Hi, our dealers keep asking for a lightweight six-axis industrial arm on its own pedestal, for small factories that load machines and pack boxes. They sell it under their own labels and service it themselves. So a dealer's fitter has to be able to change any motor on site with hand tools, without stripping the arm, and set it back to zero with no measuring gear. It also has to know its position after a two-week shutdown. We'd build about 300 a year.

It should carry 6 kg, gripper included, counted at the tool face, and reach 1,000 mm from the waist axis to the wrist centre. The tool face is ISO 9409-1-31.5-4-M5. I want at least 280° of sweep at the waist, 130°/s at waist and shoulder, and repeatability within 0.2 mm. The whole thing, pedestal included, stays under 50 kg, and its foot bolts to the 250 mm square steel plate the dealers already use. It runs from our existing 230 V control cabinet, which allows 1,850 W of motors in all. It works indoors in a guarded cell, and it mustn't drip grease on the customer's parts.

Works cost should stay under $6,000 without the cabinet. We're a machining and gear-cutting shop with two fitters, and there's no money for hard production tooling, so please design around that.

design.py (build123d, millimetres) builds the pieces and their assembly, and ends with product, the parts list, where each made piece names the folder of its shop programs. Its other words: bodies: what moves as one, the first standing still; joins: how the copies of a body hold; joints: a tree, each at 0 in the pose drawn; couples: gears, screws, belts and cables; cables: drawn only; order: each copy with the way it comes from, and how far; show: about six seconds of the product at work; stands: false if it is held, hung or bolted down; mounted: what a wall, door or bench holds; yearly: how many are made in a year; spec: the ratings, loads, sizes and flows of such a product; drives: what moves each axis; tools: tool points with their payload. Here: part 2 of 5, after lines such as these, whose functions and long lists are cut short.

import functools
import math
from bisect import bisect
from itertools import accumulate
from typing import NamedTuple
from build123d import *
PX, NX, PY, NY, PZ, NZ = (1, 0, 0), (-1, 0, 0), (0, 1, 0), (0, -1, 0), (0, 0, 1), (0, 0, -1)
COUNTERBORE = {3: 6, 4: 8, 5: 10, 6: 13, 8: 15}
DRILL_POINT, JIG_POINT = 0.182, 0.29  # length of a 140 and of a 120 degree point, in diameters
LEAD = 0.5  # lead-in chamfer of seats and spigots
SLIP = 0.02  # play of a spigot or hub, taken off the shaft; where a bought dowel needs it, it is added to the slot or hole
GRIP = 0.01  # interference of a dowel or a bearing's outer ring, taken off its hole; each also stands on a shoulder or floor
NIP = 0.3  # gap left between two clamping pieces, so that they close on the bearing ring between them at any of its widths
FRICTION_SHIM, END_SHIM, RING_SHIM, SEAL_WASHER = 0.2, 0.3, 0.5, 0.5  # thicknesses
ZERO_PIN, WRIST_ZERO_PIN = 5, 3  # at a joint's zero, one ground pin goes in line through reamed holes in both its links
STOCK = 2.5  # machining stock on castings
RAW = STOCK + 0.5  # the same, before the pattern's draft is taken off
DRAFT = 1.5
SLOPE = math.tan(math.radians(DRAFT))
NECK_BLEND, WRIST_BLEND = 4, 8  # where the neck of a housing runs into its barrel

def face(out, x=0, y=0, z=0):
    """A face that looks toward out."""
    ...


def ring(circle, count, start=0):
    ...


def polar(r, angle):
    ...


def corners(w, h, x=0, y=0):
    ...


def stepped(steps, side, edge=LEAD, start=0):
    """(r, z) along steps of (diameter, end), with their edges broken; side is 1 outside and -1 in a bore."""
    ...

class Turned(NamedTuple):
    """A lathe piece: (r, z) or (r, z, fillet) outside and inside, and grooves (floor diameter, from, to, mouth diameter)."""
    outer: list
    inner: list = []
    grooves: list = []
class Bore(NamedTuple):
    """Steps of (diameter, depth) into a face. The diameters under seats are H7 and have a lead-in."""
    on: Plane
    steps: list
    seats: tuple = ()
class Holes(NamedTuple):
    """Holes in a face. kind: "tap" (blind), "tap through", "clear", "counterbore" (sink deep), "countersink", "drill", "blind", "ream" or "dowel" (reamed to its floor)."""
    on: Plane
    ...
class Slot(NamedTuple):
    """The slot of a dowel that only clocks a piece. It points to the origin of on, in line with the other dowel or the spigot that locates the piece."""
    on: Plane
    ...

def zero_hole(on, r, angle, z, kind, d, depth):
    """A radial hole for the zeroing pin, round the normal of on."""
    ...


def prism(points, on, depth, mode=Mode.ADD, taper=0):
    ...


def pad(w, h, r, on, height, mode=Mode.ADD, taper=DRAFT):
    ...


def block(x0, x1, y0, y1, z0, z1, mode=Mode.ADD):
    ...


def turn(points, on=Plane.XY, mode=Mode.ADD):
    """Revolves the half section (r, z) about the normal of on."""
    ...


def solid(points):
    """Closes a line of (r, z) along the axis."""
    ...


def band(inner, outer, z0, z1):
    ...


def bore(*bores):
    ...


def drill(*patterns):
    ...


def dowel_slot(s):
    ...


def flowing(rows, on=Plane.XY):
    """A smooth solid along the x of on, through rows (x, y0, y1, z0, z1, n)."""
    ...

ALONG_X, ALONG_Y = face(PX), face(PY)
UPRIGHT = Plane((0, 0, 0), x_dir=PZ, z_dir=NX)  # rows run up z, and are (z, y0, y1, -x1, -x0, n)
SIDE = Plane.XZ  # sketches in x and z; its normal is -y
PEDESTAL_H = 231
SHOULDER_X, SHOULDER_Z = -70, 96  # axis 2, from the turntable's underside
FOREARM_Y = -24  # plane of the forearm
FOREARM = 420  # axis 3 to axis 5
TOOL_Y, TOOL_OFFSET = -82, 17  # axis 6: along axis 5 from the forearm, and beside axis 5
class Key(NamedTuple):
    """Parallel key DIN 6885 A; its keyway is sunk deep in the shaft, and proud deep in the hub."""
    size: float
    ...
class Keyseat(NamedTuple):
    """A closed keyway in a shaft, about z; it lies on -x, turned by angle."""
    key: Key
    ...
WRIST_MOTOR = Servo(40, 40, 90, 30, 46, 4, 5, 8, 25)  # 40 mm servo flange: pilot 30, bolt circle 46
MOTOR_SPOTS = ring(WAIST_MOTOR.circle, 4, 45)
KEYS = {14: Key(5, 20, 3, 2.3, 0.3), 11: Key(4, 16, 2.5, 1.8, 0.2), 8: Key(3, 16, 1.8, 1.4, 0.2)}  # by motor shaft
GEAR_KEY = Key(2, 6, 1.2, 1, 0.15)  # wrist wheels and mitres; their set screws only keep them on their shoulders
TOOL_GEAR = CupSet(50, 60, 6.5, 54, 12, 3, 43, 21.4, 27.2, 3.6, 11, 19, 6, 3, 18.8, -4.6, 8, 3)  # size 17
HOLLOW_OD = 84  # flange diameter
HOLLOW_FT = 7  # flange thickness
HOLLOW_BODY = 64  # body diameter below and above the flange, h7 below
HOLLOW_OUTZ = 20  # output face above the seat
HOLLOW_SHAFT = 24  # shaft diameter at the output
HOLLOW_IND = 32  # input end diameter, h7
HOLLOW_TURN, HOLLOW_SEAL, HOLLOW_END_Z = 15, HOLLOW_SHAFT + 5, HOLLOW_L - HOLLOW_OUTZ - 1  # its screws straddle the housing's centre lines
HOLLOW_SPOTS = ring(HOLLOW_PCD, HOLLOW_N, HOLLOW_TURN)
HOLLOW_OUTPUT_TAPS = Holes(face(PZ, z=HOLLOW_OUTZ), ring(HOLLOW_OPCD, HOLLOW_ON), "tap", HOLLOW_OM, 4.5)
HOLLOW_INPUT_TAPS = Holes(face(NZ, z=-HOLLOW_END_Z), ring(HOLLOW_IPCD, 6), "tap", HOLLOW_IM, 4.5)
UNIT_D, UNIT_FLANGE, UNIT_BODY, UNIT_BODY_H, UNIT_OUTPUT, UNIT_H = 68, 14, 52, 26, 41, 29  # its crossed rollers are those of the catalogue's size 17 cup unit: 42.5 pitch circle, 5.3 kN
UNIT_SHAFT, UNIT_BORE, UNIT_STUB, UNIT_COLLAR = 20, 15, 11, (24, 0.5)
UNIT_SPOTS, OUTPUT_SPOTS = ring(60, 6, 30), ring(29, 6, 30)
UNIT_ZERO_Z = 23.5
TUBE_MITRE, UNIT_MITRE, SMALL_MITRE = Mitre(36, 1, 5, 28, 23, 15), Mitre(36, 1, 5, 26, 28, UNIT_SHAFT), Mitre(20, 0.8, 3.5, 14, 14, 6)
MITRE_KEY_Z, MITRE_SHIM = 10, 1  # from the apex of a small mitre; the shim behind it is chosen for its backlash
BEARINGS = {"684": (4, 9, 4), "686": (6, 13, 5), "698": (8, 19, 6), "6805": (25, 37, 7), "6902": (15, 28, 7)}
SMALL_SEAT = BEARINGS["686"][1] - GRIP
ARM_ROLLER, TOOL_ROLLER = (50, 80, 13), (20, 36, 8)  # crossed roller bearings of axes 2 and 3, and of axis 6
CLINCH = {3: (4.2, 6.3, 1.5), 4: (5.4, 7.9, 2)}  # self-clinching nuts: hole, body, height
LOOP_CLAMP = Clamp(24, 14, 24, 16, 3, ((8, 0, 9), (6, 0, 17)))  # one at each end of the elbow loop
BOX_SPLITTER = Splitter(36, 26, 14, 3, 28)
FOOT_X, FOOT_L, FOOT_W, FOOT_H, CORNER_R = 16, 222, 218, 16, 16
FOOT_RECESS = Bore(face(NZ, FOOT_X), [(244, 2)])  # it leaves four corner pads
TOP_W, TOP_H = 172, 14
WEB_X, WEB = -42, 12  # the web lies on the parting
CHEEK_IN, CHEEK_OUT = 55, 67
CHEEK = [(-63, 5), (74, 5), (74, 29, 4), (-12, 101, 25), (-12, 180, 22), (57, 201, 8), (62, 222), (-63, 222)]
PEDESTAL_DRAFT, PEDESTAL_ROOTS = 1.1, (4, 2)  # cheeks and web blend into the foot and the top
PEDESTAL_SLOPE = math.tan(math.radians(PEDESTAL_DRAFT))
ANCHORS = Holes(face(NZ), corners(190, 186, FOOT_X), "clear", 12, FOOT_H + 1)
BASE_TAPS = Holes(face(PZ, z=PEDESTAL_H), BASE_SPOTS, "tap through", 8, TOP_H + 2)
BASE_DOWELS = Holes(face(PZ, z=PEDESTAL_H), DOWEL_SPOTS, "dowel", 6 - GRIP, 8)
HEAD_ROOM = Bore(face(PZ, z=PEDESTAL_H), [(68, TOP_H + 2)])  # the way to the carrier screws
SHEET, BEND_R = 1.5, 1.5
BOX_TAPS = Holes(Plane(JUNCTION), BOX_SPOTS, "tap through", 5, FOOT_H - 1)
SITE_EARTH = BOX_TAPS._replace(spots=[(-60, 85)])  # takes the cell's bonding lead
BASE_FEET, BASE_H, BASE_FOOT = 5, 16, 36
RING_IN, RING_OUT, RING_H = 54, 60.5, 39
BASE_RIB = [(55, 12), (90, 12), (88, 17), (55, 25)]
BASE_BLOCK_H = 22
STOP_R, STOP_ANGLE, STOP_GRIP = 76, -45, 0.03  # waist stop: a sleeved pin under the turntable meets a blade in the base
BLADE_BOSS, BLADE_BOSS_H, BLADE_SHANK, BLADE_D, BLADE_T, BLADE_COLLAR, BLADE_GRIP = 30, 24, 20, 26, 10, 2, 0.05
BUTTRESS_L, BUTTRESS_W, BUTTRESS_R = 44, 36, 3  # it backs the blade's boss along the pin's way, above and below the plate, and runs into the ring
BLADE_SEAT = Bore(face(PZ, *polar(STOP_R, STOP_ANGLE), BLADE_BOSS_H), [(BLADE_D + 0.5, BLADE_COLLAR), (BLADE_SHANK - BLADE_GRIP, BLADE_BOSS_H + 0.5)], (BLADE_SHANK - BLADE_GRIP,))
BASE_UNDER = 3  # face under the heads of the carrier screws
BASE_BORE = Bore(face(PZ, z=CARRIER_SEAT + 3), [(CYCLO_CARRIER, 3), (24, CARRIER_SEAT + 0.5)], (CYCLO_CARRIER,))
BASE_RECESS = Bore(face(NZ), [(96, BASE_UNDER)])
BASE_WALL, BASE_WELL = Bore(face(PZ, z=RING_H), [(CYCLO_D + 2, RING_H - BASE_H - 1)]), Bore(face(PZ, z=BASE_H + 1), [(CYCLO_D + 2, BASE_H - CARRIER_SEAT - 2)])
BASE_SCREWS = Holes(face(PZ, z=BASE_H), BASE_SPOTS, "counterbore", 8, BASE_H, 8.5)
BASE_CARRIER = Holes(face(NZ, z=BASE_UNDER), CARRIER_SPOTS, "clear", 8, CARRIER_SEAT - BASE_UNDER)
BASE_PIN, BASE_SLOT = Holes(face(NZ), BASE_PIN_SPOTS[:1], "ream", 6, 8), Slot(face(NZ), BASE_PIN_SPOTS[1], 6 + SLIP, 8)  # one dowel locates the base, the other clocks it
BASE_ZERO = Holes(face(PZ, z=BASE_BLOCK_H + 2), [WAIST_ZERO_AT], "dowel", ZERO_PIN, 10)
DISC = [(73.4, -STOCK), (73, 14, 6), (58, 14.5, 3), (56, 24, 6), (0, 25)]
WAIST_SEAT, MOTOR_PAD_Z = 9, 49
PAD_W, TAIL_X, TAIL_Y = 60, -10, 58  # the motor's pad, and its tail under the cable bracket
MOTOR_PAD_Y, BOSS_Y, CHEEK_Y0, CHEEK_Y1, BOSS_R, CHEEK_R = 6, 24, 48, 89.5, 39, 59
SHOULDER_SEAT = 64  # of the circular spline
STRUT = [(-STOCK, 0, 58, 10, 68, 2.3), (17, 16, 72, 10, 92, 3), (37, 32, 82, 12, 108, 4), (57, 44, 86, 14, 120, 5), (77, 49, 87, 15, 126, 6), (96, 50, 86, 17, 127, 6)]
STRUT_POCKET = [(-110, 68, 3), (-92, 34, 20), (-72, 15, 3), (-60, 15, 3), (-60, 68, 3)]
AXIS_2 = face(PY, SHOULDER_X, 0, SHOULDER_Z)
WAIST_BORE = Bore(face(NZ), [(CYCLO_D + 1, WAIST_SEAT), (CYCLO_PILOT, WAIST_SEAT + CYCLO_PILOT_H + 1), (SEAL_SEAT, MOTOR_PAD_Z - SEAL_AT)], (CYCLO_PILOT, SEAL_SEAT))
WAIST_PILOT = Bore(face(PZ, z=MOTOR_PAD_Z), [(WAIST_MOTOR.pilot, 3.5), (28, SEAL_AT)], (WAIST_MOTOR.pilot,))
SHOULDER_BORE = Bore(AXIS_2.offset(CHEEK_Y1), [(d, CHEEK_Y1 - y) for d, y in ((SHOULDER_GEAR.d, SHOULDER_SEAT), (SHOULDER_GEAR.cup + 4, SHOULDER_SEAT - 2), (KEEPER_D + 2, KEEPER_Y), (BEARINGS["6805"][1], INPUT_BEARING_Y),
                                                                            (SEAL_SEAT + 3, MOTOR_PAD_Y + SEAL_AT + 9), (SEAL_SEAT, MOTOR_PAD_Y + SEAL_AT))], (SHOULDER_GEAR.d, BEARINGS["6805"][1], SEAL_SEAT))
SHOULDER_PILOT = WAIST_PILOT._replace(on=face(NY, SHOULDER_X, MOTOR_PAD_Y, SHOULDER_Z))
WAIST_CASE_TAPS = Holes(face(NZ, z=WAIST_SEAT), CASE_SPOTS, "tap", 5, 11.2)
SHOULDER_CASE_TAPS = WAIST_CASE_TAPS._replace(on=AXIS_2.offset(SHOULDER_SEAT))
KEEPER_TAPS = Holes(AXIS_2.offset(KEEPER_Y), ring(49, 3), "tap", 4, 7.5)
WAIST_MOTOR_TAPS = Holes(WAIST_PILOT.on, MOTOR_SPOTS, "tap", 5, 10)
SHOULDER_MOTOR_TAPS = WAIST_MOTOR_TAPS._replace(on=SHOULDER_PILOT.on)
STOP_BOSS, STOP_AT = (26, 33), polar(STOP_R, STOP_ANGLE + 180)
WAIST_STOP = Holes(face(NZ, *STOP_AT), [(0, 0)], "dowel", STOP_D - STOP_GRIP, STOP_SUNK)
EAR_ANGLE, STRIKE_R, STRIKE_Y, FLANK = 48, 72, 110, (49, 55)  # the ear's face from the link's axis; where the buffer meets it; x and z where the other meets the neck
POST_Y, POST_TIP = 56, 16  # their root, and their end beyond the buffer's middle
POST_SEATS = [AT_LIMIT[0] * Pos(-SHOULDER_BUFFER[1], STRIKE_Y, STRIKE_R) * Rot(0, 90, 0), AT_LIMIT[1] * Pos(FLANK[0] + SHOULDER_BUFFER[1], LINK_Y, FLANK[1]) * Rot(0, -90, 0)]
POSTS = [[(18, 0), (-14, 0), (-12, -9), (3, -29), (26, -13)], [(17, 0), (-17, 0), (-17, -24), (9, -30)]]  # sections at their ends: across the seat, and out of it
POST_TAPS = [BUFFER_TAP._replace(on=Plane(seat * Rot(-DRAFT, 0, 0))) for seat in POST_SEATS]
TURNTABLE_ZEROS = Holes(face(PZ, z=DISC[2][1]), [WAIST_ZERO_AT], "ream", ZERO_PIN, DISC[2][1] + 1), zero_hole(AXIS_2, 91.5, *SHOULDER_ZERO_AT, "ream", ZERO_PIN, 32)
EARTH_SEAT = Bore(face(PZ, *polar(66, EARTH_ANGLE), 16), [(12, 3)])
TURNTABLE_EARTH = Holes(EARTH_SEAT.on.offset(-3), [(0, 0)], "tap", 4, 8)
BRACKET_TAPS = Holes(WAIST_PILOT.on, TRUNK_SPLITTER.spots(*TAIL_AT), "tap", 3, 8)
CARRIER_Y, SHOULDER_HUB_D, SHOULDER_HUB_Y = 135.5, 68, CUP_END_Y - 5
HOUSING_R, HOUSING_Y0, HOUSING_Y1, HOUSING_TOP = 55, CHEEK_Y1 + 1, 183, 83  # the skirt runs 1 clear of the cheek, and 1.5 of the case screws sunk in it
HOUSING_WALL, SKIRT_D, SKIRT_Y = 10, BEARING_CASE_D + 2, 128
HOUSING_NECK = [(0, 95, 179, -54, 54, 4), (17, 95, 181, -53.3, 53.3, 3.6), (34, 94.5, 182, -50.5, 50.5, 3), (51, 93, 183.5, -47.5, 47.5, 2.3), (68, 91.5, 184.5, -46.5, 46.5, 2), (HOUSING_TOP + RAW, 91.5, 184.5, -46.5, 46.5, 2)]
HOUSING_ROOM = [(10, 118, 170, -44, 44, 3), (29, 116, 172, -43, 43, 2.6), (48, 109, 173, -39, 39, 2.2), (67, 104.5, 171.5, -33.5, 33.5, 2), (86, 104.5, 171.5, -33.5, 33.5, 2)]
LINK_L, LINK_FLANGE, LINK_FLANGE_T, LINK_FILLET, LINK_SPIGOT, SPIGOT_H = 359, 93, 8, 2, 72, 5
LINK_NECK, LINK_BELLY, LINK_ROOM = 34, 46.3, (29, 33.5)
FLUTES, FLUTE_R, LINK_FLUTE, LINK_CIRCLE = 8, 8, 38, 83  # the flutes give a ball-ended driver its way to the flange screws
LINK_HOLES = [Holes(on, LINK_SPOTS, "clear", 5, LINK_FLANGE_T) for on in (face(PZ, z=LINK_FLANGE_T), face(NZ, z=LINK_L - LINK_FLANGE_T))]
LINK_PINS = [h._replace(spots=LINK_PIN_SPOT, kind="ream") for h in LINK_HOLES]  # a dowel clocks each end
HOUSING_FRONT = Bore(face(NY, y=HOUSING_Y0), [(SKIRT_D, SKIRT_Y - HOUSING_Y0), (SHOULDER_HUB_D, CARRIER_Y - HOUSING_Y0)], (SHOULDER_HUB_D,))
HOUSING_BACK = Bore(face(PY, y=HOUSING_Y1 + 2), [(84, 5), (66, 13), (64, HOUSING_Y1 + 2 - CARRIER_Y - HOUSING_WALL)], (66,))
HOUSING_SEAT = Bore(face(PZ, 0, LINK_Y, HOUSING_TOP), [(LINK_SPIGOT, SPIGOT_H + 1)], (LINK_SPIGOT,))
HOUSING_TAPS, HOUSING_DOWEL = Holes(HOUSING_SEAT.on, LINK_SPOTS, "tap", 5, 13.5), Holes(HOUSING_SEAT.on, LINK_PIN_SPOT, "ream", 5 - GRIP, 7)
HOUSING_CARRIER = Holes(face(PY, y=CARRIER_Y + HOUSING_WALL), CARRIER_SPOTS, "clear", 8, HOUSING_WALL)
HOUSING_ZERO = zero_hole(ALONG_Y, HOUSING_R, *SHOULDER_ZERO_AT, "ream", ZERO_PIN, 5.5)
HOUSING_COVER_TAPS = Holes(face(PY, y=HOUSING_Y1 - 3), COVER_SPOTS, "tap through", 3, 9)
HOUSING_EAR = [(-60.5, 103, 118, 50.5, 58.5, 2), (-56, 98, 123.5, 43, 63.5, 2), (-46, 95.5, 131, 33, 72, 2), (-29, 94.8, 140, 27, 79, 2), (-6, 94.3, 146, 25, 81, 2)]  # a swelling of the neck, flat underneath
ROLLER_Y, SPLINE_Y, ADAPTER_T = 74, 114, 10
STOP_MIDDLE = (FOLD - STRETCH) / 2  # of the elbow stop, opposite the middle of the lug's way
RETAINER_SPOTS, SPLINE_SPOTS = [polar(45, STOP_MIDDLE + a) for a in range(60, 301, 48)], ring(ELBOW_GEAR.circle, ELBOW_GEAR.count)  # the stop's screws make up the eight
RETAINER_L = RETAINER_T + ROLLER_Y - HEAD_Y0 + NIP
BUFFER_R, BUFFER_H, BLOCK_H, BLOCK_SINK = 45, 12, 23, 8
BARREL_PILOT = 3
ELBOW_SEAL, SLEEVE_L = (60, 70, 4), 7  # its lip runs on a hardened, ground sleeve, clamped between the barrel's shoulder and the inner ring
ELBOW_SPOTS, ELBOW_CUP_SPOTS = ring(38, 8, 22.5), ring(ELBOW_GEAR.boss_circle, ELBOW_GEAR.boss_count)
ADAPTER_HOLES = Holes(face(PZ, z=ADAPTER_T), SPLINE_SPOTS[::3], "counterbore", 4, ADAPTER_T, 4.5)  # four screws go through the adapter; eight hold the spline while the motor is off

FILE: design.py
ADAPTER_POCKETS = Holes(face(NZ), [spot for spot in SPLINE_SPOTS if spot not in ADAPTER_HOLES.spots], "counterbore", 4, ADAPTER_T, 4.5)
ADAPTER_TAPS = Holes(face(PZ, z=ADAPTER_T), MOTOR_SPOTS, "tap through", 5, ADAPTER_T)

# ---------------------------------------------------------------- elbow box; x runs back along the forearm from axis 3
CASE_X0, CASE_X1, CASE_W, CASE_H = -29, 141, 132, 88  # over the rear cover
CASTING_X1, CASTING_W, CASTING_H = 34, 127, CASE_H - 2 * SHEET
NOSE_X, NOSE_R, NOSE_ROOT = -54, 37.5, HOLLOW_OD / 2
BARREL_R = 33
GEAR_ROOM = [(y * i, z * j, 3) for i, j, way in ((1, 1, 1), (-1, 1, -1), (-1, -1, 1), (1, -1, -1)) for y, z in [(57.5, 27.5), (41, 27.5), (41, 36)][::way]]
ROOM_X, WINDOW_X, WINDOW_H = -24.5, 27, 54
ROLL_UNIT_X = -35
LID_Y, LID_X, LID_H, LID_T = -61, (-28, 32), 78, 3  # the lid that closes the gear room's window
LID_TAPS = Holes(face(NY, y=LID_Y), [(x, z) for x in (-21, -2, 17) for z in (-34, 34)], "tap", 3, 6.5)
LID_HOLES = Holes(face(PZ, z=LID_T), LID_TAPS.spots, "countersink", 3, LID_T)
LID = [(x + i * dx, j * (LID_H / 2 - dz)) for x, i, j, way in ((LID_X[1], -1, 1, 1), (LID_X[1], -1, -1, -1), (LID_X[0], 1, -1, 1), (LID_X[0], 1, 1, -1)) for dx, dz in [(2, 0), (0, 2)][::way]]
BARREL_Y = ROLLER_Y + BARREL_PILOT - FOREARM_Y
BARREL_END = (ARM_ROLLER[0] - SLIP, BARREL_PILOT + SLEEVE_L)  # its spigot: diameter, length
ROLL_BORE = Bore(face(NX, ROLL_UNIT_X), [(HOLLOW_BODY, ROOM_X - ROLL_UNIT_X + 1)], (HOLLOW_BODY,))
ROLL_TAPS = Holes(ROLL_BORE.on, HOLLOW_SPOTS, "tap", 3, 8)
NOSE_COVER_L = ROLL_UNIT_X - HOLLOW_FT - NOSE_X  # four of the reducer's screws go through the nose cover; it has pockets for the heads of the others
NOSE_COVER = Turned([(NOSE_ROOT, 0), (NOSE_ROOT, 4, 8), (NOSE_R, NOSE_COVER_L)], stepped([(HOLLOW_BODY + 0.2, NOSE_COVER_L)], -1))
NOSE_COVER_HOLES = Holes(face(PZ, z=NOSE_COVER_L), HOLLOW_SPOTS[1::3], "counterbore", 3, NOSE_COVER_L, 6)
NOSE_COVER_POCKETS = Holes(face(NZ), [(x, -y) for x, y in HOLLOW_SPOTS if (x, y) not in NOSE_COVER_HOLES.spots], "blind", COUNTERBORE[3], 3.3)
ELBOW_ZERO = zero_hole(ALONG_Y, BARREL_R, -STOP_MIDDLE, ROLLER_Y - RETAINER_L - BUFFER_H - FOREARM_Y, "dowel", ZERO_PIN, 4)._replace(point=JIG_POINT)  # with the forearm square to the link
ROLL_ZERO_AT = [polar(34.8, -22.5)]  # along the forearm, through its flange and the roll ring
NOSE_COVER_ZERO = Holes(NOSE_COVER_HOLES.on, ROLL_ZERO_AT, "dowel", WRIST_ZERO_PIN, 5)
BARREL_HOLES = Holes(face(NY, y=56), ELBOW_SPOTS, "counterbore", 6, BARREL_Y - 56, BARREL_Y - 56 - 15)
PLATE_T, PLATE_W, PLATE_H, PLATE_R = 8, 124, 83, 5
PLATE_SPOTS, PLATE_DOWEL_SPOTS = corners(110, 68), [(46, -35), (-46, 35)]
PLATE_TAPS = Holes(face(PX, CASTING_X1), PLATE_SPOTS, "tap", 4, 9)
PLATE_DOWELS = Holes(face(PX, CASTING_X1), PLATE_DOWEL_SPOTS, "ream", 4 - GRIP, 7)
TOP_SPOTS, BOTTOM_SPOTS = corners(26, 18, -8, -9), [(5, -25), (5, 25)]
COVER_TAPS = [Holes(face(PZ, z=CASTING_H / 2), TOP_SPOTS, "tap through", 4, 7.5), Holes(face(NZ, z=-CASTING_H / 2), BOTTOM_SPOTS, "tap through", 4, 7.5)]
PORTS = Holes(face(NX, CASE_X0), [(-54, z) for z in (-10, 0, 10)], "tap through", 4, 6)  # plugged ports into the gear room, for a grease lance
COVER_HOLES, PAN_HOLES = [h._replace(on=h.on.offset(SHEET), kind="clear", depth=SHEET) for h in COVER_TAPS]
COVER_FAR_X, COVER_LIP, COVER_LIP_W = 36, 18, 122
REAR_HOLES = Holes(face(PX, CASE_X1), [(y, CASE_H / 2 - 11) for y in (-53, 53)], "clear", 4, SHEET)
COVER_GROMMET = Holes(face(PY, y=CASE_W / 2), [(105, 29.5)], "drill", 20, SHEET)
COVER_SLIT = 10  # from that hole to the edge, so that the cover lifts off its cables
PAN_CLAMP_NUTS = Holes(face(PZ, COVER_GROMMET.spots[0][0], CASE_W / 2 - 11, -CASTING_H / 2), LOOP_CLAMP.holes().spots, "drill", CLINCH[3][0], SHEET)  # the elbow loop's clamp stands just inside the grommet

MODULE, FACE_W, BACKLASH = 1, 6, 0.08  # spur pairs of axes 4 to 6
TEETH = {"roll": (37, 23), "bend": (32, 26), "tool": (27, 22)}  # wheel, pinion: each pinion passes the wheels behind its own, so any motor comes out alone
AXIAL = Plane((0, 0, 0), x_dir=NY, z_dir=PX)  # shafts and wheels; their set screws face the window
MOTOR_ANGLE = {"roll": 45, "bend": -45, "tool": 213}  # about the forearm, in AXIAL
MOTOR_AT = {axis: polar(MODULE * sum(TEETH[axis]) / 2, angle) for axis, angle in MOTOR_ANGLE.items()}
MOTOR_EARS = {"roll": 135, "bend": 45, "tool": 135}  # the diagonal that its two screws lie on
PLUG_SIDE = {"roll": 180, "bend": 0, "tool": 180}
MESH_X = {"roll": ROLL_UNIT_X + HOLLOW_END_Z, "bend": 15, "tool": 27}  # front face of each pair
PLATE_FACE = Plane((CASTING_X1 + PLATE_T, 0, 0), x_dir=NY, z_dir=PX)
PLATE_PILOTS = [Bore(PLATE_FACE.shift_origin(PLATE_FACE.from_local_coords(spot)), [(WRIST_MOTOR.pilot, PLATE_T)], (WRIST_MOTOR.pilot,)) for spot in MOTOR_AT.values()]
PLATE_MOTOR_TAPS = Holes(PLATE_FACE, [(u + du, v + dv) for axis, (u, v) in MOTOR_AT.items() for du, dv in ring(WRIST_MOTOR.circle, 2, MOTOR_EARS[axis])], "tap through", 4, PLATE_T)
PLATE_BEARING = Bore(face(NX, CASTING_X1), [(SMALL_SEAT, 5), (10, PLATE_T)], (SMALL_SEAT,))
PLATE_HOLES = Holes(face(PX, CASTING_X1 + PLATE_T), PLATE_SPOTS, "clear", 4, PLATE_T)
PLATE_PIN, PLATE_SLOT = Holes(PLATE_HOLES.on, PLATE_DOWEL_SPOTS[1:], "ream", 4, PLATE_T + 1), Slot(PLATE_BEARING.on, (PLATE_DOWEL_SPOTS[0][0], -PLATE_DOWEL_SPOTS[0][1]), 4 + SLIP, PLATE_T + 0.5)  # one dowel locates the plate, the other clocks it
PLATE_EARTH = Holes(PLATE_HOLES.on, [(55, 14)], "tap through", 4, PLATE_T)
PLATE_SPLITTER_AT = (31, -21)
PLATE_SPLITTER_TAPS = Holes(PLATE_HOLES.on, BOX_SPLITTER.spots(*PLATE_SPLITTER_AT), "tap through", 3, PLATE_T)


class Gear(NamedTuple):
    """A spur gear behind a hub of (diameter, length); bores are (diameter, end). On a shaft it has a keyway and an M3 set screw."""
    teeth: int
    hub: tuple
    bores: list
    shaft: float = 0
    key: Key = None
    screw_z: float = 0

    def length(self):
        return self.hub[1] + FACE_W

    def blank(self):
        return Turned(stepped([self.hub, (MODULE * (self.teeth + 2), self.length())], 1, 0.3), stepped(self.bores, -1, 0.3))

    def screw(self):
        return Holes(face(PX, self.hub[0] / 2, 0, self.screw_z), [(0, 0)], "tap through", 3, (self.hub[0] - self.shaft) / 2 + 1)


WHEELS = {"roll": Gear(TEETH["roll"][0], (34, 2), [(HOLLOW_IND, 2), (17.5, 8)]),  # screwed to the reducer's input
          "bend": Gear(TEETH["bend"][0], (22, 7), [(TUBE_MITRE.bore, 6), (13, 7), (BEARINGS["698"][1] - GRIP, 13)], TUBE_MITRE.bore, GEAR_KEY, 3),  # its bearing slides on the rod: the tube's free end
          "tool": Gear(TEETH["tool"][0], (14, 5), [(6, 11)], 6, GEAR_KEY, 2.5)}
PINIONS = {axis: Gear(TEETH[axis][1], hub, bores, WRIST_MOTOR.shaft, KEYS[WRIST_MOTOR.shaft], z)  # each bottoms on its shaft's end
           for axis, hub, bores, z in (("roll", (16, 24.5), [(8, 14), (6, 30.5)], 6), ("bend", (16, 10), [(8, 14), (6, 16)], 5), ("tool", (14, 12), [(6, 2), (8, 18)], 8.5))}
ROLL_WHEEL_HOLES = Holes(face(PZ, z=WHEELS["roll"].length()), HOLLOW_INPUT_TAPS.spots, "countersink", 3, FACE_W)

# ---------------------------------------------------------------- forearm and nested shafts
RING_X, RING_L, RING_WEB = ROLL_UNIT_X - HOLLOW_OUTZ, 13, 6  # the red ring that rolls with the forearm
ARM_X, WRIST_FACE = RING_X - RING_L, 43
ARM_L = FOREARM + ARM_X - WRIST_FACE
ARM_FLANGES, ARM_FLANGE_T, ARM_FILLET, ARM_SPIGOTS, ARM_ROOT, ARM_NOSE = (75, 66), 5, 1.5, (54, 40), 3.5, 15.5
ARM_NECKS, ARM_BELLY, ARM_FLUTE, ARM_CIRCLES = (28, 24), (140, 34), (30.5, 27), (66, 58)
ARM_ROOM = [(22, -4), (24.5, 80), (24.5, 170), (21.5, 250), (18.5, 296), (9, 303)]
ARM_SPOTS, ARM_PIN_SPOTS = [ring(circle, FLUTES) for circle in ARM_CIRCLES], [ring(circle, 1, 180 / FLUTES) for circle in ARM_CIRCLES]
ARM_HOLES = [Holes(face(PZ, z=ARM_FLANGE_T), ARM_SPOTS[0], "clear", 3, ARM_FLANGE_T), Holes(face(NZ, z=ARM_L - ARM_FLANGE_T), ARM_SPOTS[1], "clear", 3, ARM_FLANGE_T)]
ARM_SLOT, ARM_PIN = Slot(face(NZ), polar(ARM_CIRCLES[0] / 2, -180 / FLUTES), 3 + SLIP, ARM_FLANGE_T + 0.5), ARM_HOLES[1]._replace(spots=ARM_PIN_SPOTS[1], kind="ream")  # a dowel clocks each end
TUBE_BEARING_X = 31  # from the wrist centre
TUBE_SHOULDER_X = TUBE_BEARING_X + BEARINGS["6902"][2]
ARM_BORE = Bore(face(PZ, z=ARM_L + ARM_NOSE), [(28, TUBE_SHOULDER_X - WRIST_FACE + ARM_NOSE), (22, 25)], (28,))
ARM_GROOVE = (29.4, ARM_L + WRIST_FACE - TUBE_BEARING_X, ARM_L + WRIST_FACE - TUBE_BEARING_X + 1.3, 28)  # DIN 472 28 x 1.2
RING_D, RING_PILOT = 76, 0.9
ROLL_RING = Turned(stepped([(HOLLOW_SEAL - SLIP, 0), (RING_D, RING_L)], 1, 0.3, -RING_PILOT), stepped([(HOLLOW_SHAFT + 1.5, RING_WEB), (ARM_SPIGOTS[0], RING_L)], -1, 0.3, -RING_PILOT))
RING_HOLES = Holes(face(PZ, z=RING_WEB), HOLLOW_OUTPUT_TAPS.spots, "clear", 3, RING_WEB)
RING_TAPS, RING_DOWEL = Holes(face(PZ, z=RING_L), ARM_SPOTS[0], "tap", 3, 8), Holes(face(PZ, z=RING_L), ARM_PIN_SPOTS[0], "ream", 3 - GRIP, 6)
RING_ZERO = Holes(RING_TAPS.on, ROLL_ZERO_AT, "ream", WRIST_ZERO_PIN, RING_L + 0.5)
ARM_ZERO = ARM_HOLES[0]._replace(spots=ROLL_ZERO_AT)
TUBE_D, TUBE_BORE, ROD_D = 16, 9.6, 8
ROD_BEARING_X, ROD_BEARING_W = SMALL_MITRE.mount + MITRE_SHIM, BEARINGS["686"][2]  # a ball bearing in the tube's mouth locates the rod, right behind its mitre; the rear one floats
TUBE_X, ROD_X = MESH_X["bend"] - 1, CASTING_X1 + 5  # rear ends
TUBE_APEX, ROD_APEX = FOREARM + TUBE_X, FOREARM + ROD_X  # the wrist centre, from those ends
TUBE_L, ROD_L = TUBE_APEX - ROD_BEARING_X, ROD_APEX - SMALL_MITRE.web()
BEND_TUBE = Turned(stepped([(TUBE_MITRE.bore, 8), (TUBE_D, TUBE_APEX - TUBE_SHOULDER_X), (TUBE_MITRE.bore, TUBE_L)], 1, 0.3), stepped([(TUBE_BORE, TUBE_L - ROD_BEARING_W), (SMALL_SEAT, TUBE_L)], -1, 0.3))
TOOL_ROD = Turned(stepped([(6, ROD_X - MESH_X["tool"] + WHEELS["tool"].hub[1]), (ROD_D, ROD_APEX - ROD_BEARING_X - ROD_BEARING_W), (6, ROD_L)], 1, 0.3))
TUBE_KEYS = [Keyseat(GEAR_KEY, TUBE_MITRE.bore, z) for z in (4, TUBE_APEX - 24.5)]
ROD_KEYS = [Keyseat(GEAR_KEY, 6, z) for z in (ROD_X - MESH_X["tool"], ROD_APEX - MITRE_KEY_Z)]
SPACER_L = TUBE_BEARING_X - TUBE_MITRE.mount  # faced at assembly for the backlash of the big mitres
SPACER = Turned(stepped([(19, SPACER_L)], 1, 0.3), stepped([(TUBE_MITRE.bore + 0.1, SPACER_L)], -1, 0.3))

# ---------------------------------------------------------------- wrist; its origin is where axes 4 and 5 meet
BEND_UNIT_Y = -UNIT_MITRE.mount - RING_SHIM - UNIT_COLLAR[1]
WRIST_R, WRIST_MOUTH, CAP_Y = 37, BEND_UNIT_Y - UNIT_FLANGE, 23
WRIST_NECK = [(-6, -30, 14, -31, 31, 2), (6.5, -32, 20, -32.3, 32.3, 2), (19, -33, 27, -33, 33, 2), (32, -33, 32.5, -33, 33, 2), (WRIST_FACE + RAW, -33, 33, -33, 33, 2)]
WRIST_BORE = Bore(face(NY, y=WRIST_MOUTH), [(UNIT_D, UNIT_FLANGE)], (UNIT_D,))
WRIST_SEAT = Bore(face(PX, WRIST_FACE), [(ARM_SPIGOTS[1], WRIST_FACE - 11)], (ARM_SPIGOTS[1],))
WRIST_BACK = Bore(face(PY, y=CAP_Y + 8), [(38, 8), (20, 18)], (20,))
WRIST_UNIT_TAPS = Holes(face(NY, y=BEND_UNIT_Y), UNIT_SPOTS, "tap", 3, 7)
WRIST_ARM_TAPS, WRIST_DOWEL = RING_TAPS._replace(on=WRIST_SEAT.on, spots=ARM_SPOTS[1]), RING_DOWEL._replace(on=WRIST_SEAT.on, spots=ARM_PIN_SPOTS[1])
CAP_SPOTS = ring(28, 3, 60)
WRIST_CAP_TAPS = Holes(face(PY, y=CAP_Y), CAP_SPOTS, "tap through", 3, 9)
CAP_BEARING_Y = SMALL_MITRE.mount + MITRE_SHIM
CAP_L = CAP_Y + 4 - CAP_BEARING_Y
BEARING_CAP = Turned(stepped([(20 - SLIP, CAP_L - 4), (37, CAP_L)], 1), stepped([(SMALL_SEAT, 5), (10, 6.5), (0, CAP_L)], -1, 0.3))
CAP_HOLES = Holes(face(PZ, z=CAP_L), CAP_SPOTS, "countersink", 3, 4)

HAND_R, HAND_Y0, HAND_Y1, BODY_R, BODY_BACK, BODY_FRONT = 30, WRIST_MOUTH - 1, -121, 39, 33, -57
OUTPUT_Y = BEND_UNIT_Y - UNIT_H
AXIS_6 = Plane((0, TOOL_Y, -TOOL_OFFSET), x_dir=PZ, z_dir=NX)
TOOL_SEAT, TOOL_TOP = 37.5, -20  # along axis 6: the circular spline's seat, and the pinion shaft's upper end
NOSE_D, HAND_WALL = 64, 9
WALL_Y = OUTPUT_Y - HAND_WALL
HAND_SPACER = WALL_Y - TOOL_Y - SMALL_MITRE.mount  # between the cross shaft's mitre and its bearing; chosen for backlash
# Axis 6 lies beside axis 5: a mitre pair turns the drive onto an idler shaft, and a spur pair takes it across
IDLER_TEETH, IDLER_GEAR_AT, IDLER_REAR, IDLER_WAY = 17, SMALL_MITRE.mount + MITRE_SHIM, -26, 22  # along axis 6; the way is cored for its gear
IDLER_D, IDLER_FRONT, IDLER_AXIS = MODULE * (IDLER_TEETH + 2), IDLER_GEAR_AT + FACE_W + 1, AXIS_6.shift_origin((0, TOOL_Y, 0))
BULKHEAD_T, BULKHEAD_BOSS = 2, 18  # the plate under the circular spline that carries the idler's front bearing
BULKHEAD_AT = TOOL_SEAT - TOOL_GEAR.width - BULKHEAD_T
HAND_FRONT = Bore(face(PY, y=HAND_Y0), [(UNIT_BODY + 1.5, HAND_Y0 - OUTPUT_Y - 2), (UNIT_OUTPUT, HAND_Y0 - OUTPUT_Y), (10, HAND_Y0 - WALL_Y - 4)], (UNIT_OUTPUT,))
HAND_BACK = Bore(face(NY, y=HAND_Y1 - 1), [(53.4, 4), (40, 13), (39.5, WALL_Y - HAND_Y1 + 1), (SMALL_SEAT, WALL_Y - HAND_Y1 + 6)], (40, SMALL_SEAT))
HAND_BORE = Bore(AXIS_6.offset(-BODY_FRONT), [(NOSE_D, -BODY_FRONT - TOOL_SEAT + NIP), (TOOL_GEAR.d, -BODY_FRONT - BULKHEAD_AT)], (NOSE_D, TOOL_GEAR.d))  # the nose lands on the spline alone
HAND_POCKET = Bore(AXIS_6.offset(TOOL_TOP + 5), [(SMALL_SEAT, 5), (10, 6.5)], (SMALL_SEAT,))
IDLER_SEAT = Holes(IDLER_AXIS.offset(IDLER_REAR + 5), [(0, 0)], "dowel", BEARINGS["684"][1] - GRIP, 5)
HAND_HOLES = Holes(face(NY, y=WALL_Y), OUTPUT_SPOTS, "clear", 4, HAND_WALL)
HAND_ZERO = zero_hole(ALONG_Y, HAND_R, -90, BEND_UNIT_Y - UNIT_ZERO_Z, "ream", WRIST_ZERO_PIN, 4)
ROUND_SPOTS, TOOL_CUP_SPOTS = ring(46, 6, 15), ring(TOOL_GEAR.boss_circle, TOOL_GEAR.boss_count)
NOSE_SPOTS = ring(TOOL_GEAR.circle, TOOL_GEAR.count)[1:]  # the idler takes the place of the twelfth screw
HAND_COVER_TAPS = Holes(face(NY, y=HAND_Y1 + 3), ROUND_SPOTS, "tap", 2.5, 5.5)
HAND_NOSE_TAPS = Holes(AXIS_6.offset(BULKHEAD_AT), NOSE_SPOTS, "tap", 3, 7)
HAND_DOWEL = Holes(HAND_NOSE_TAPS.on, ring(TOOL_GEAR.circle, 1, 195), "dowel", 3 - GRIP, 4.2)  # it clocks the bulkhead and the circular spline
TOOL_SPLINE_PIN = Holes(face(NZ), HAND_DOWEL.spots, "ream", 3 + SLIP, TOOL_GEAR.width + 0.5)  # the spline is ordered with this hole
BULKHEAD_SEAT = Bore(face(NZ, TOOL_OFFSET, 0, IDLER_FRONT), [(SMALL_SEAT, 5), (10, 6.5)], (SMALL_SEAT,))
BULKHEAD_WAY = Holes(face(PZ, z=BULKHEAD_AT + BULKHEAD_T), [(0, 0)], "drill", 14, BULKHEAD_T)
BULKHEAD_HOLES, BULKHEAD_PIN = Holes(BULKHEAD_WAY.on, NOSE_SPOTS, "clear", 3, BULKHEAD_T), Holes(BULKHEAD_WAY.on, HAND_DOWEL.spots, "ream", 3, BULKHEAD_T + 0.5)
ROUND_L = 9
ROUND_COVER = Turned(stepped([(40 - SLIP, ROUND_L - 3), (53, ROUND_L)], 1, 0.3), stepped([(33, ROUND_L - 3), (0, ROUND_L)], -1, 0.3), [(37.6, 2, 4, 40)])
ROUND_HOLES = Holes(face(PZ, z=ROUND_L), ROUND_SPOTS, "countersink", 2.5, 3)
CENTRE_HOLE = 2
CROSS_SHAFT = Turned(stepped([(6, WALL_Y + 5), (8, SMALL_MITRE.web() - 1), (6, CAP_BEARING_Y + 5)], 1, 0.3, TOOL_Y + SMALL_MITRE.web()))  # its z is the wrist's y; the end in the cap floats
CROSS_KEYS = [Keyseat(GEAR_KEY, 6, MITRE_KEY_Z), Keyseat(GEAR_KEY, 6, TOOL_Y + MITRE_KEY_Z, 108)]  # each set screw faces an opening
IDLER_SHAFT = Turned(stepped([(4, IDLER_REAR + 4 + END_SHIM), (6, IDLER_GEAR_AT), (IDLER_D, IDLER_GEAR_AT + FACE_W), (8, IDLER_FRONT), (6, IDLER_FRONT + 5)], 1, 0.3, IDLER_REAR))
IDLER_KEY = Keyseat(GEAR_KEY, 6, MITRE_KEY_Z)
CUP_END = TOOL_SEAT + TOOL_GEAR.hang
CLAMP_T = 6
CLAMP_AT = CUP_END - TOOL_GEAR.boss_h - CLAMP_T
WAVE_AT = TOOL_SEAT - TOOL_GEAR.width + 0.5
PINION_SHAFT = Turned(stepped([(6, TOOL_TOP + 5 + END_SHIM), (8, IDLER_GEAR_AT), (IDLER_D, IDLER_GEAR_AT + FACE_W), (12, WAVE_AT), (8, CLAMP_AT), (6, CLAMP_AT + 5)], 1, 0.3, TOOL_TOP))
PINION_KEY = Keyseat(KEYS[TOOL_GEAR.shaft]._replace(length=8), TOOL_GEAR.shaft, WAVE_AT + 5.5)
CUP_CLAMP = Turned(stepped([(27, CLAMP_T), (TOOL_GEAR.boss_bore - SLIP, CLAMP_T + TOOL_GEAR.boss_h + 1.2)], 1, 0.3), stepped([(SMALL_SEAT, 5), (9, 5.8), (0, CLAMP_T + TOOL_GEAR.boss_h + 1.2)], -1, 0.3))
CLAMP_HOLES = Holes(face(NZ), TOOL_CUP_SPOTS, "clear", 3, CLAMP_T)
TOOL_ROLLER_AT, NOSE_END, SHROUD_END, TOOL_FACE = 67, 79.5, 85, 89.5
NOSE_L, COLLAR_D, COLLAR_T, SNOUT_D = -BODY_FRONT - TOOL_SEAT, 56, 4, 44
NOSE_SEAT = TOOL_ROLLER[1] + 0.04  # with room for retaining compound
TOOL_NOSE = Turned(stepped([(NOSE_D - SLIP, NOSE_L)], 1)[:-1] + [(NOSE_D / 2 - LEAD, NOSE_L), (COLLAR_D / 2, NOSE_L), (COLLAR_D / 2, NOSE_L + COLLAR_T, 1), (SNOUT_D / 2, NOSE_L + COLLAR_T, 2), (SNOUT_D / 2, SHROUD_END - TOOL_SEAT, 0.5)],
                   [(22.5, 0), (22.5, 20), (19.5, 22.5), (NOSE_SEAT / 2 + LEAD, 22.5), (NOSE_SEAT / 2, 23), *stepped([(NOSE_SEAT, TOOL_ROLLER_AT + TOOL_ROLLER[2] - TOOL_SEAT), (32, NOSE_END - TOOL_SEAT), (41, SHROUD_END - TOOL_SEAT)], -1, 0.3)[2:]],
                   [(38, TOOL_ROLLER_AT - TOOL_SEAT - 1.6, TOOL_ROLLER_AT - TOOL_SEAT, 36), (61.6, 6, 8, NOSE_D)])  # DIN 472 36 x 1.5, and an O-ring
NOSE_HOLES = Holes(face(PZ, z=NOSE_L + COLLAR_T), NOSE_SPOTS, "counterbore", 3, NOSE_L + COLLAR_T, COLLAR_T + 4.5)
TOOL_ZERO_Z = SHROUD_END - 2.5
NOSE_ZERO = zero_hole(Plane.XY, SNOUT_D / 2, 90, TOOL_ZERO_Z - TOOL_SEAT, "ream", WRIST_ZERO_PIN, 2.5)
TOOL_HUB_AT, TOOL_HUB_D = CUP_END + FRICTION_SHIM, 26
TOOL_HUB_L = TOOL_ROLLER_AT + 4 - NIP - TOOL_HUB_AT
TOOL_HUB = Turned(stepped([(TOOL_HUB_D, TOOL_ROLLER_AT - TOOL_HUB_AT), (TOOL_ROLLER[0], TOOL_HUB_L)], 1, 0.3), stepped([(TOOL_GEAR.boss_bore, 1.5), (0, TOOL_HUB_L)], -1, 0.3))
FLANGE_SPOTS, FLANGE_PIN_SPOTS = ring(11, 3, 30), ring(14, 3, 90)[:2]
TOOL_HUB_TAPS = [Holes(face(NZ), TOOL_CUP_SPOTS, "tap", 3, 5), Holes(face(PZ, z=TOOL_HUB_L), FLANGE_SPOTS, "tap", 5, 6.5)]
TOOL_HUB_DOWELS = Holes(face(PZ, z=TOOL_HUB_L), FLANGE_PIN_SPOTS, "ream", 4 - GRIP, 4)  # they clock the flange and carry its torque
FLANGE_L, FLANGE_T, FLANGE_FLOOR = TOOL_FACE - TOOL_ROLLER_AT - 4, TOOL_FACE - NOSE_END - 0.5, 6.5  # its holes are blind, so that a tool's screws and dowel stay off the nose
TOOL_FLANGE = Turned(stepped([(TOOL_ROLLER[0], 4), (25, FLANGE_L - FLANGE_T), (40, FLANGE_L)], 1), stepped([(0, FLANGE_FLOOR), (20, FLANGE_L)], -1))  # ISO 9409-1-31.5-4-M5
FLANGE_HOLES = Holes(face(PZ, z=FLANGE_FLOOR), FLANGE_SPOTS, "clear", 5, FLANGE_FLOOR)
FLANGE_PINS = Holes(FLANGE_HOLES.on, FLANGE_PIN_SPOTS, "ream", 4 + SLIP, FLANGE_FLOOR + 0.5)
TOOL_TAPS = Holes(face(PZ, z=FLANGE_L), ring(31.5, 4, 45), "tap", 5, 6)
TOOL_DOWEL = Holes(face(PZ, z=FLANGE_L), [(31.5 / 2, 0)], "ream", 5, 5.5)
FLANGE_ZERO = zero_hole(Plane.XY, 20, 90, TOOL_ZERO_Z - TOOL_FACE + FLANGE_L, "dowel", WRIST_ZERO_PIN, 6)


# ================================================================ castings
def wedge(x0, x1, half, radius=None):
    """A plan from x0 to x1, half wide at the pedestal's parting, with its draft."""
    ends = [(x, half - abs(x - WEB_X) * PEDESTAL_SLOPE) + ((radius,) if radius else ()) for x in (x0, x1)]
    top = [ends[0], (WEB_X, half), ends[1]]
    return top + [(p[0], -p[1], *p[2:]) for p in top[::-1]]


def slab(x0, x1, z0, z1):
    """The same from the side: z0 to z1 at the parting."""
    return [(x, (z0 + z1) / 2 + v) for x, v in wedge(x0, x1, (z1 - z0) / 2)]

@functools.cache
def pedestal_casting():
    x0, x1 = FOOT_X - FOOT_L / 2, FOOT_X + FOOT_L / 2
    with BuildPart() as foot:
        prism(wedge(x0, x1, FOOT_W / 2, CORNER_R), Plane.XY.offset(-10), 40)
        prism(slab(x0 - 1, x1 + 1, -2 * STOCK, FOOT_H), SIDE.offset(-FOOT_W), 2 * FOOT_W, Mode.INTERSECT)
    with BuildPart() as top:
        prism(wedge(-TOP_W / 2, TOP_W / 2, TOP_W / 2 + 1, CORNER_R), Plane.XY.offset(PEDESTAL_H - 30), 40)
        prism(slab(x0, x1, PEDESTAL_H - TOP_H - 1, PEDESTAL_H + 4), SIDE.offset(-FOOT_W), 2 * FOOT_W, Mode.INTERSECT)
    with BuildPart() as cheek:
        prism(CHEEK, SIDE.offset(CHEEK_IN - 5), 25)
        prism([(x, y - (CHEEK_IN + CHEEK_OUT) / 2) for x, y in wedge(x0, x1, (CHEEK_OUT - CHEEK_IN) / 2)], Plane.XY, PEDESTAL_H, Mode.INTERSECT)
        fillet(cheek.faces().sort_by(Axis.X)[0].edges().filter_by(Axis.Z), 4)
    with BuildPart() as casting:
        add([cheek.part, mirror(cheek.part, Plane.XZ, mode=Mode.PRIVATE)])
        block(WEB_X - WEB / 2, WEB_X + WEB / 2, -CHEEK_IN - 5, CHEEK_IN + 5, 5, PEDESTAL_H - 9)
        fillet(casting.edges(Select.NEW).filter_by(Axis.Z), 3)
        for plate, radius in zip((foot, top), PEDESTAL_ROOTS):
            add(plate.part)
            fillet(casting.edges(Select.NEW), radius)
    return casting.part


def make_pedestal():
    with BuildPart() as pedestal:
        add(pedestal_casting())
        block(-FOOT_L, FOOT_L, -FOOT_W, FOOT_W, -10, 0, Mode.SUBTRACT)
        block(-FOOT_L, FOOT_L, -FOOT_W, FOOT_W, PEDESTAL_H, PEDESTAL_H + 10, Mode.SUBTRACT)
        bore(FOOT_RECESS, HEAD_ROOM)
        drill(ANCHORS, BASE_TAPS, BASE_DOWELS, BOX_TAPS, SITE_EARTH)
    return pedestal.part


@functools.cache
def base_casting():
    parting = Plane.XY.offset(BASE_FEET)
    with BuildPart() as casting:
        pad(TOP_W, TOP_W, CORNER_R, parting, BASE_H - BASE_FEET)
        for x, y in corners(TOP_W - BASE_FOOT, TOP_W - BASE_FOOT):
            pad(BASE_FOOT, BASE_FOOT, CORNER_R, face(NZ, x, y, BASE_FEET), BASE_FEET + STOCK)
        turn(solid([(46, BASE_FEET), (44, BASE_UNDER - 2)]))
        turn(solid([(RING_OUT + 5, BASE_H - 1), (RING_OUT + 5, BASE_H), (RING_OUT + 0.6, BASE_H, 3), (RING_OUT, RING_H, 1.5)]))
        for angle in (45, 135, 225, 315):
            with BuildPart(mode=Mode.PRIVATE) as rib:
                pad(40, 9, 4, face(PZ, 74, 0, BASE_H - 1), 16)
                prism(BASE_RIB, SIDE.offset(-10), 20, Mode.INTERSECT)
            add(rib.part, rotation=(0, 0, angle))
        for x, y, w, h, top in ((0, 0, 40, 140, BASE_BLOCK_H), (-58, 0, 40, 40, BASE_BLOCK_H - 2), (60, 0, 50, 52, BASE_BLOCK_H + 2)):
            pad(w, h, 3, face(PZ, x, y, BASE_H - 1), top - BASE_H + 1)
        turn(solid([(BLADE_BOSS / 2 - 0.2, -STOCK), (BLADE_BOSS / 2, BASE_FEET), (BLADE_BOSS / 2 - 0.5, BLADE_BOSS_H)]), face(PZ, *polar(STOP_R, STOP_ANGLE)))
        buttress = Plane(parting.location * Rot(0, 0, STOP_ANGLE) * Pos(STOP_R + BLADE_D / 2 - BUTTRESS_W / 2, 0, 0))
        pad(BUTTRESS_W, BUTTRESS_L, BUTTRESS_R, buttress, BLADE_BOSS_H - BLADE_COLLAR - BASE_FEET)
        pad(BUTTRESS_W, BUTTRESS_L, BUTTRESS_R, -buttress, BASE_FEET + STOCK)
        turn(solid([(RING_IN - 1, BASE_H, 3), (RING_IN, RING_H + 1)]), mode=Mode.SUBTRACT)
    return casting.part


def make_base():
    with BuildPart() as base:
        add(base_casting())
        block(-TOP_W, TOP_W, -TOP_W, TOP_W, -10, 0, Mode.SUBTRACT)
        bore(BASE_RECESS, BASE_WALL, BASE_WELL, BASE_BORE, BLADE_SEAT)
        drill(BASE_SCREWS, BASE_CARRIER, BASE_PIN, BASE_ZERO)
        dowel_slot(BASE_SLOT)
    return base.part


@functools.cache
def turntable_disc():
    with BuildPart() as disc:
        turn(solid(DISC))
        top = MOTOR_PAD_Z + STOCK
        pad(PAD_W + 1, PAD_W + 1, 5, face(PZ, z=20), top - 20, taper=1)
        pad(PAD_W - 7, TAIL_Y - 20, 4, face(PZ, 3, TAIL_Y / 2 + 10, 10), top - 10, taper=1)
        for x, y, w, h in ((0, -34, 28, 14), (-34, 0, 14, 28)):
            pad(w, h, 2, face(PZ, x, y, 20), 15)
    return disc.part


@functools.cache
def turntable_cheek():
    with BuildPart() as cheek:
        add(flowing(STRUT, UPRIGHT))
        prism(STRUT_POCKET, SIDE.offset(-CHEEK_Y0 - 3), CHEEK_Y0 + 10, Mode.SUBTRACT)
        pad(10, 32, 3, face(PZ, SHOULDER_X + 6, BOSS_Y + 18, 8), SHOULDER_Z - BOSS_R, taper=0)
        turn(solid([(STOP_BOSS[0] / 2, -STOCK), (STOP_BOSS[0] / 2 - 0.8, STOP_BOSS[1], 4)]), face(PZ, *STOP_AT))
        turn(solid([(BOSS_R - 0.6, BOSS_Y, 5), (BOSS_R, CHEEK_Y0, 3), (CHEEK_R - 0.5, CHEEK_Y0, 5), (CHEEK_R, SHOULDER_SEAT), (CHEEK_R - 0.5, CHEEK_Y1 + STOCK)]), AXIS_2)
        pad(PAD_W + 1, PAD_W + 1, 7, face(NY, SHOULDER_X, BOSS_Y + 6, SHOULDER_Z), BOSS_Y + 6 - MOTOR_PAD_Y + STOCK)
        for seat, points in zip(POST_SEATS, POSTS):
            prism([(u, v - POST_TIP * SLOPE, 2) for u, v in points], Plane(seat * SIDE.offset(-POST_TIP).location), seat.position.Y + POST_TIP - POST_Y, taper=-DRAFT)
    return cheek.part


@functools.cache
def turntable_casting():
    with BuildPart() as casting:
        add([turntable_disc(), turntable_cheek()])
    return casting.part


def make_turntable():
    with BuildPart() as turntable:
        add(turntable_casting())
        block(-150, 150, -150, 150, -10, 0, Mode.SUBTRACT)
        turn(band(0, 2 * CHEEK_R + 1, CHEEK_Y1, CHEEK_Y1 + 10), AXIS_2, Mode.SUBTRACT)
        block(SHOULDER_X - 35, SHOULDER_X + 35, 0, MOTOR_PAD_Y, SHOULDER_Z - 35, SHOULDER_Z + 35, Mode.SUBTRACT)
        prism([(-30.6, -40), (40, -40), (40, 70), (TAIL_X, 70), (TAIL_X, 32), (-30.6, 32, 9)], WAIST_PILOT.on, 10, Mode.SUBTRACT)
        bore(WAIST_BORE, WAIST_PILOT, SHOULDER_BORE, SHOULDER_PILOT, EARTH_SEAT)
        drill(WAIST_CASE_TAPS, SHOULDER_CASE_TAPS, WAIST_MOTOR_TAPS, SHOULDER_MOTOR_TAPS, KEEPER_TAPS, WAIST_STOP, BRACKET_TAPS, TURNTABLE_EARTH, *POST_TAPS, *TURNTABLE_ZEROS)
    return turntable.part


@functools.cache
def shoulder_housing_outside():
    with BuildPart() as ear:
        add(flowing(HOUSING_EAR))
        split(bisect_by=Plane(Rot(0, -EAR_ANGLE, 0) * ALONG_X.location))
    with BuildPart() as outside:
        turn([(0, HOUSING_Y0 - RAW), (HOUSING_R, HOUSING_Y0 - RAW), (HOUSING_R, HOUSING_Y1, 11), (0, HOUSING_Y1 + 2.5)], ALONG_Y)
        add(flowing(HOUSING_NECK, UPRIGHT))
        fillet(outside.edges(Select.NEW), NECK_BLEND)
        add(ear.part)
    return outside.part


@functools.cache
def shoulder_housing_room():
    wall = CARRIER_Y + HOUSING_WALL + 2
    with BuildPart() as room:
        add(flowing(HOUSING_ROOM, UPRIGHT))
        turn(solid([(HOUSING_R + 0.5, HOUSING_Y0), (HOUSING_R + 0.5, wall + 1.5, 3)]), ALONG_Y, Mode.SUBTRACT)  # the wall round the gear
        turn(solid([(48.5, HOUSING_Y0 - 5), (47.5, SKIRT_Y - STOCK, 2), (31.5, SKIRT_Y - 2), (31.5, CARRIER_Y - 3), (12, CARRIER_Y - 2.5), (12, wall), (48.5, wall + 1, 6), (48.5, HOUSING_Y1 - 11, 6),
                    (30.5, HOUSING_Y1 - 10), (30.5, HOUSING_Y1 + 5)]), ALONG_Y)
    return room.part


def make_shoulder_housing():
    with BuildPart() as housing:
        add(shoulder_housing_outside())
        add(shoulder_housing_room(), mode=Mode.SUBTRACT)
        block(-60, 60, 0, HOUSING_Y0, -60, 60, Mode.SUBTRACT)
        block(-60, 60, 0, 200, HOUSING_TOP, 100, Mode.SUBTRACT)
        bore(HOUSING_FRONT, HOUSING_BACK, HOUSING_SEAT)
        drill(HOUSING_TAPS, HOUSING_DOWEL, HOUSING_CARRIER, HOUSING_COVER_TAPS, HOUSING_ZERO)
    return housing.part


def spindle(start, belly, end, before, after):
    """Revolves an arc from start through belly to end, with the lines (r, z) before and after it."""
    with BuildSketch(SIDE) as half:
        with BuildLine():
            ThreePointArc(start, belly, end)
            Polyline(end, *after, *before, start)
        make_face()
    revolve(half.sketch, Axis.Z)


def cast_flange(d, t, spigot, h, neck):
    """(r, z) of a link's end as cast, from the axis to the neck; z = 0 is its joint face."""
    return [(0, -h - STOCK - 3), (spigot / 2 + STOCK, -h - STOCK), (spigot / 2 + STOCK, -STOCK - 0.5), (d / 2 + STOCK, -STOCK + 0.3), (d / 2 + STOCK, t + 1.5), (neck + 0.5, t + 2.5)]


def turned_flange(d, t, spigot, h, neck, root):
    """(r, z) of the same end as turned."""
    return stepped([(spigot - SLIP, 0), (d, t)], 1, start=-h)[:-2] + [(d / 2, t), (neck + 0.7, t, root), (neck + 0.7, t + 3)]


def flipped(points, length):
    return [(r, length - z, *more) for r, z, *more in points[::-1]]


def turn_end(points):
    """Turns away all that lies outside and beyond the line (r, z)."""
    out = 10 * math.copysign(1, points[0][1] - points[-1][1])
    turn([(0, points[0][1]), *points, (60, points[-1][1]), (60, points[0][1] + out), (0, points[0][1] + out)], mode=Mode.SUBTRACT)


def flutes(r0, z0, r1, z1):
    """Round-bottomed flutes whose floor runs from (r0, z0) to (r1, z1)."""
    a, b = Vector(r0 + FLUTE_R, 0, z0), Vector(r1 + FLUTE_R, 0, z1)
    with PolarLocations(0, FLUTES):
        add(Solid.make_cylinder(FLUTE_R, (b - a).length, Plane(a, x_dir=(b - a).cross(Vector(NY)), z_dir=b - a)), mode=Mode.SUBTRACT)


LINK_END = turned_flange(LINK_FLANGE, LINK_FLANGE_T, LINK_SPIGOT, SPIGOT_H, LINK_NECK, LINK_FILLET)
ARM_ENDS = [turned_flange(d, ARM_FLANGE_T, spigot, h, neck, ARM_FILLET) for d, spigot, h, neck in zip(ARM_FLANGES, ARM_SPIGOTS, (ARM_ROOT, ARM_NOSE), ARM_NECKS)]
LINK_FLUTES = (LINK_FLUTE, 20, LINK_FLUTE, LINK_L - 20)
ARM_FLUTES = (ARM_FLUTE[0], 14, ARM_FLUTE[1], ARM_L - 20)


@functools.cache
def lower_link_outside():
    end = cast_flange(LINK_FLANGE, LINK_FLANGE_T, LINK_SPIGOT, SPIGOT_H, LINK_NECK)
    neck = LINK_FLANGE_T + 3.2
    with BuildPart() as outside:
        spindle((LINK_NECK, neck), (LINK_BELLY, LINK_L / 2), (LINK_NECK, LINK_L - neck), end, flipped(end, LINK_L))
    return outside.part


@functools.cache
def lower_link_room(prints=10):
    end = [(0, -prints), (LINK_ROOM[0], -prints + 1)]
    with BuildPart() as room:
        spindle((LINK_ROOM[0], 5), (LINK_ROOM[1], LINK_L / 2), (LINK_ROOM[0], LINK_L - 5), end, flipped(end, LINK_L))
    return room.part


def make_lower_link():
    with BuildPart() as link:
        add(lower_link_outside())
        add(lower_link_room(), mode=Mode.SUBTRACT)
        turn_end(LINK_END)
        turn_end(flipped(LINK_END, LINK_L)[::-1])
        flutes(*LINK_FLUTES)
        drill(*LINK_HOLES, *LINK_PINS)
    return link.part


@functools.cache
def forearm_outside():
    root = cast_flange(ARM_FLANGES[0], ARM_FLANGE_T, ARM_SPIGOTS[0], ARM_ROOT, ARM_NECKS[0])
    tip = cast_flange(ARM_FLANGES[1], ARM_FLANGE_T, ARM_SPIGOTS[1], ARM_NOSE, ARM_NECKS[1])
    neck = ARM_FLANGE_T + 3.2
    with BuildPart() as outside:
        spindle((ARM_NECKS[0], neck), ARM_BELLY[::-1], (ARM_NECKS[1], ARM_L - neck), root, flipped(tip, ARM_L))
    return outside.part


@functools.cache
def forearm_room(prints=10):
    (r0, z0), (r1, z1) = ARM_ROOM[0], ARM_ROOM[-1]
    with BuildPart() as room:
        turn([(0, z0 - prints - 1), (r0, z0 - prints), *ARM_ROOM, (r1, ARM_L + ARM_NOSE + prints), (0, ARM_L + ARM_NOSE + prints + 0.5)])
    return room.part
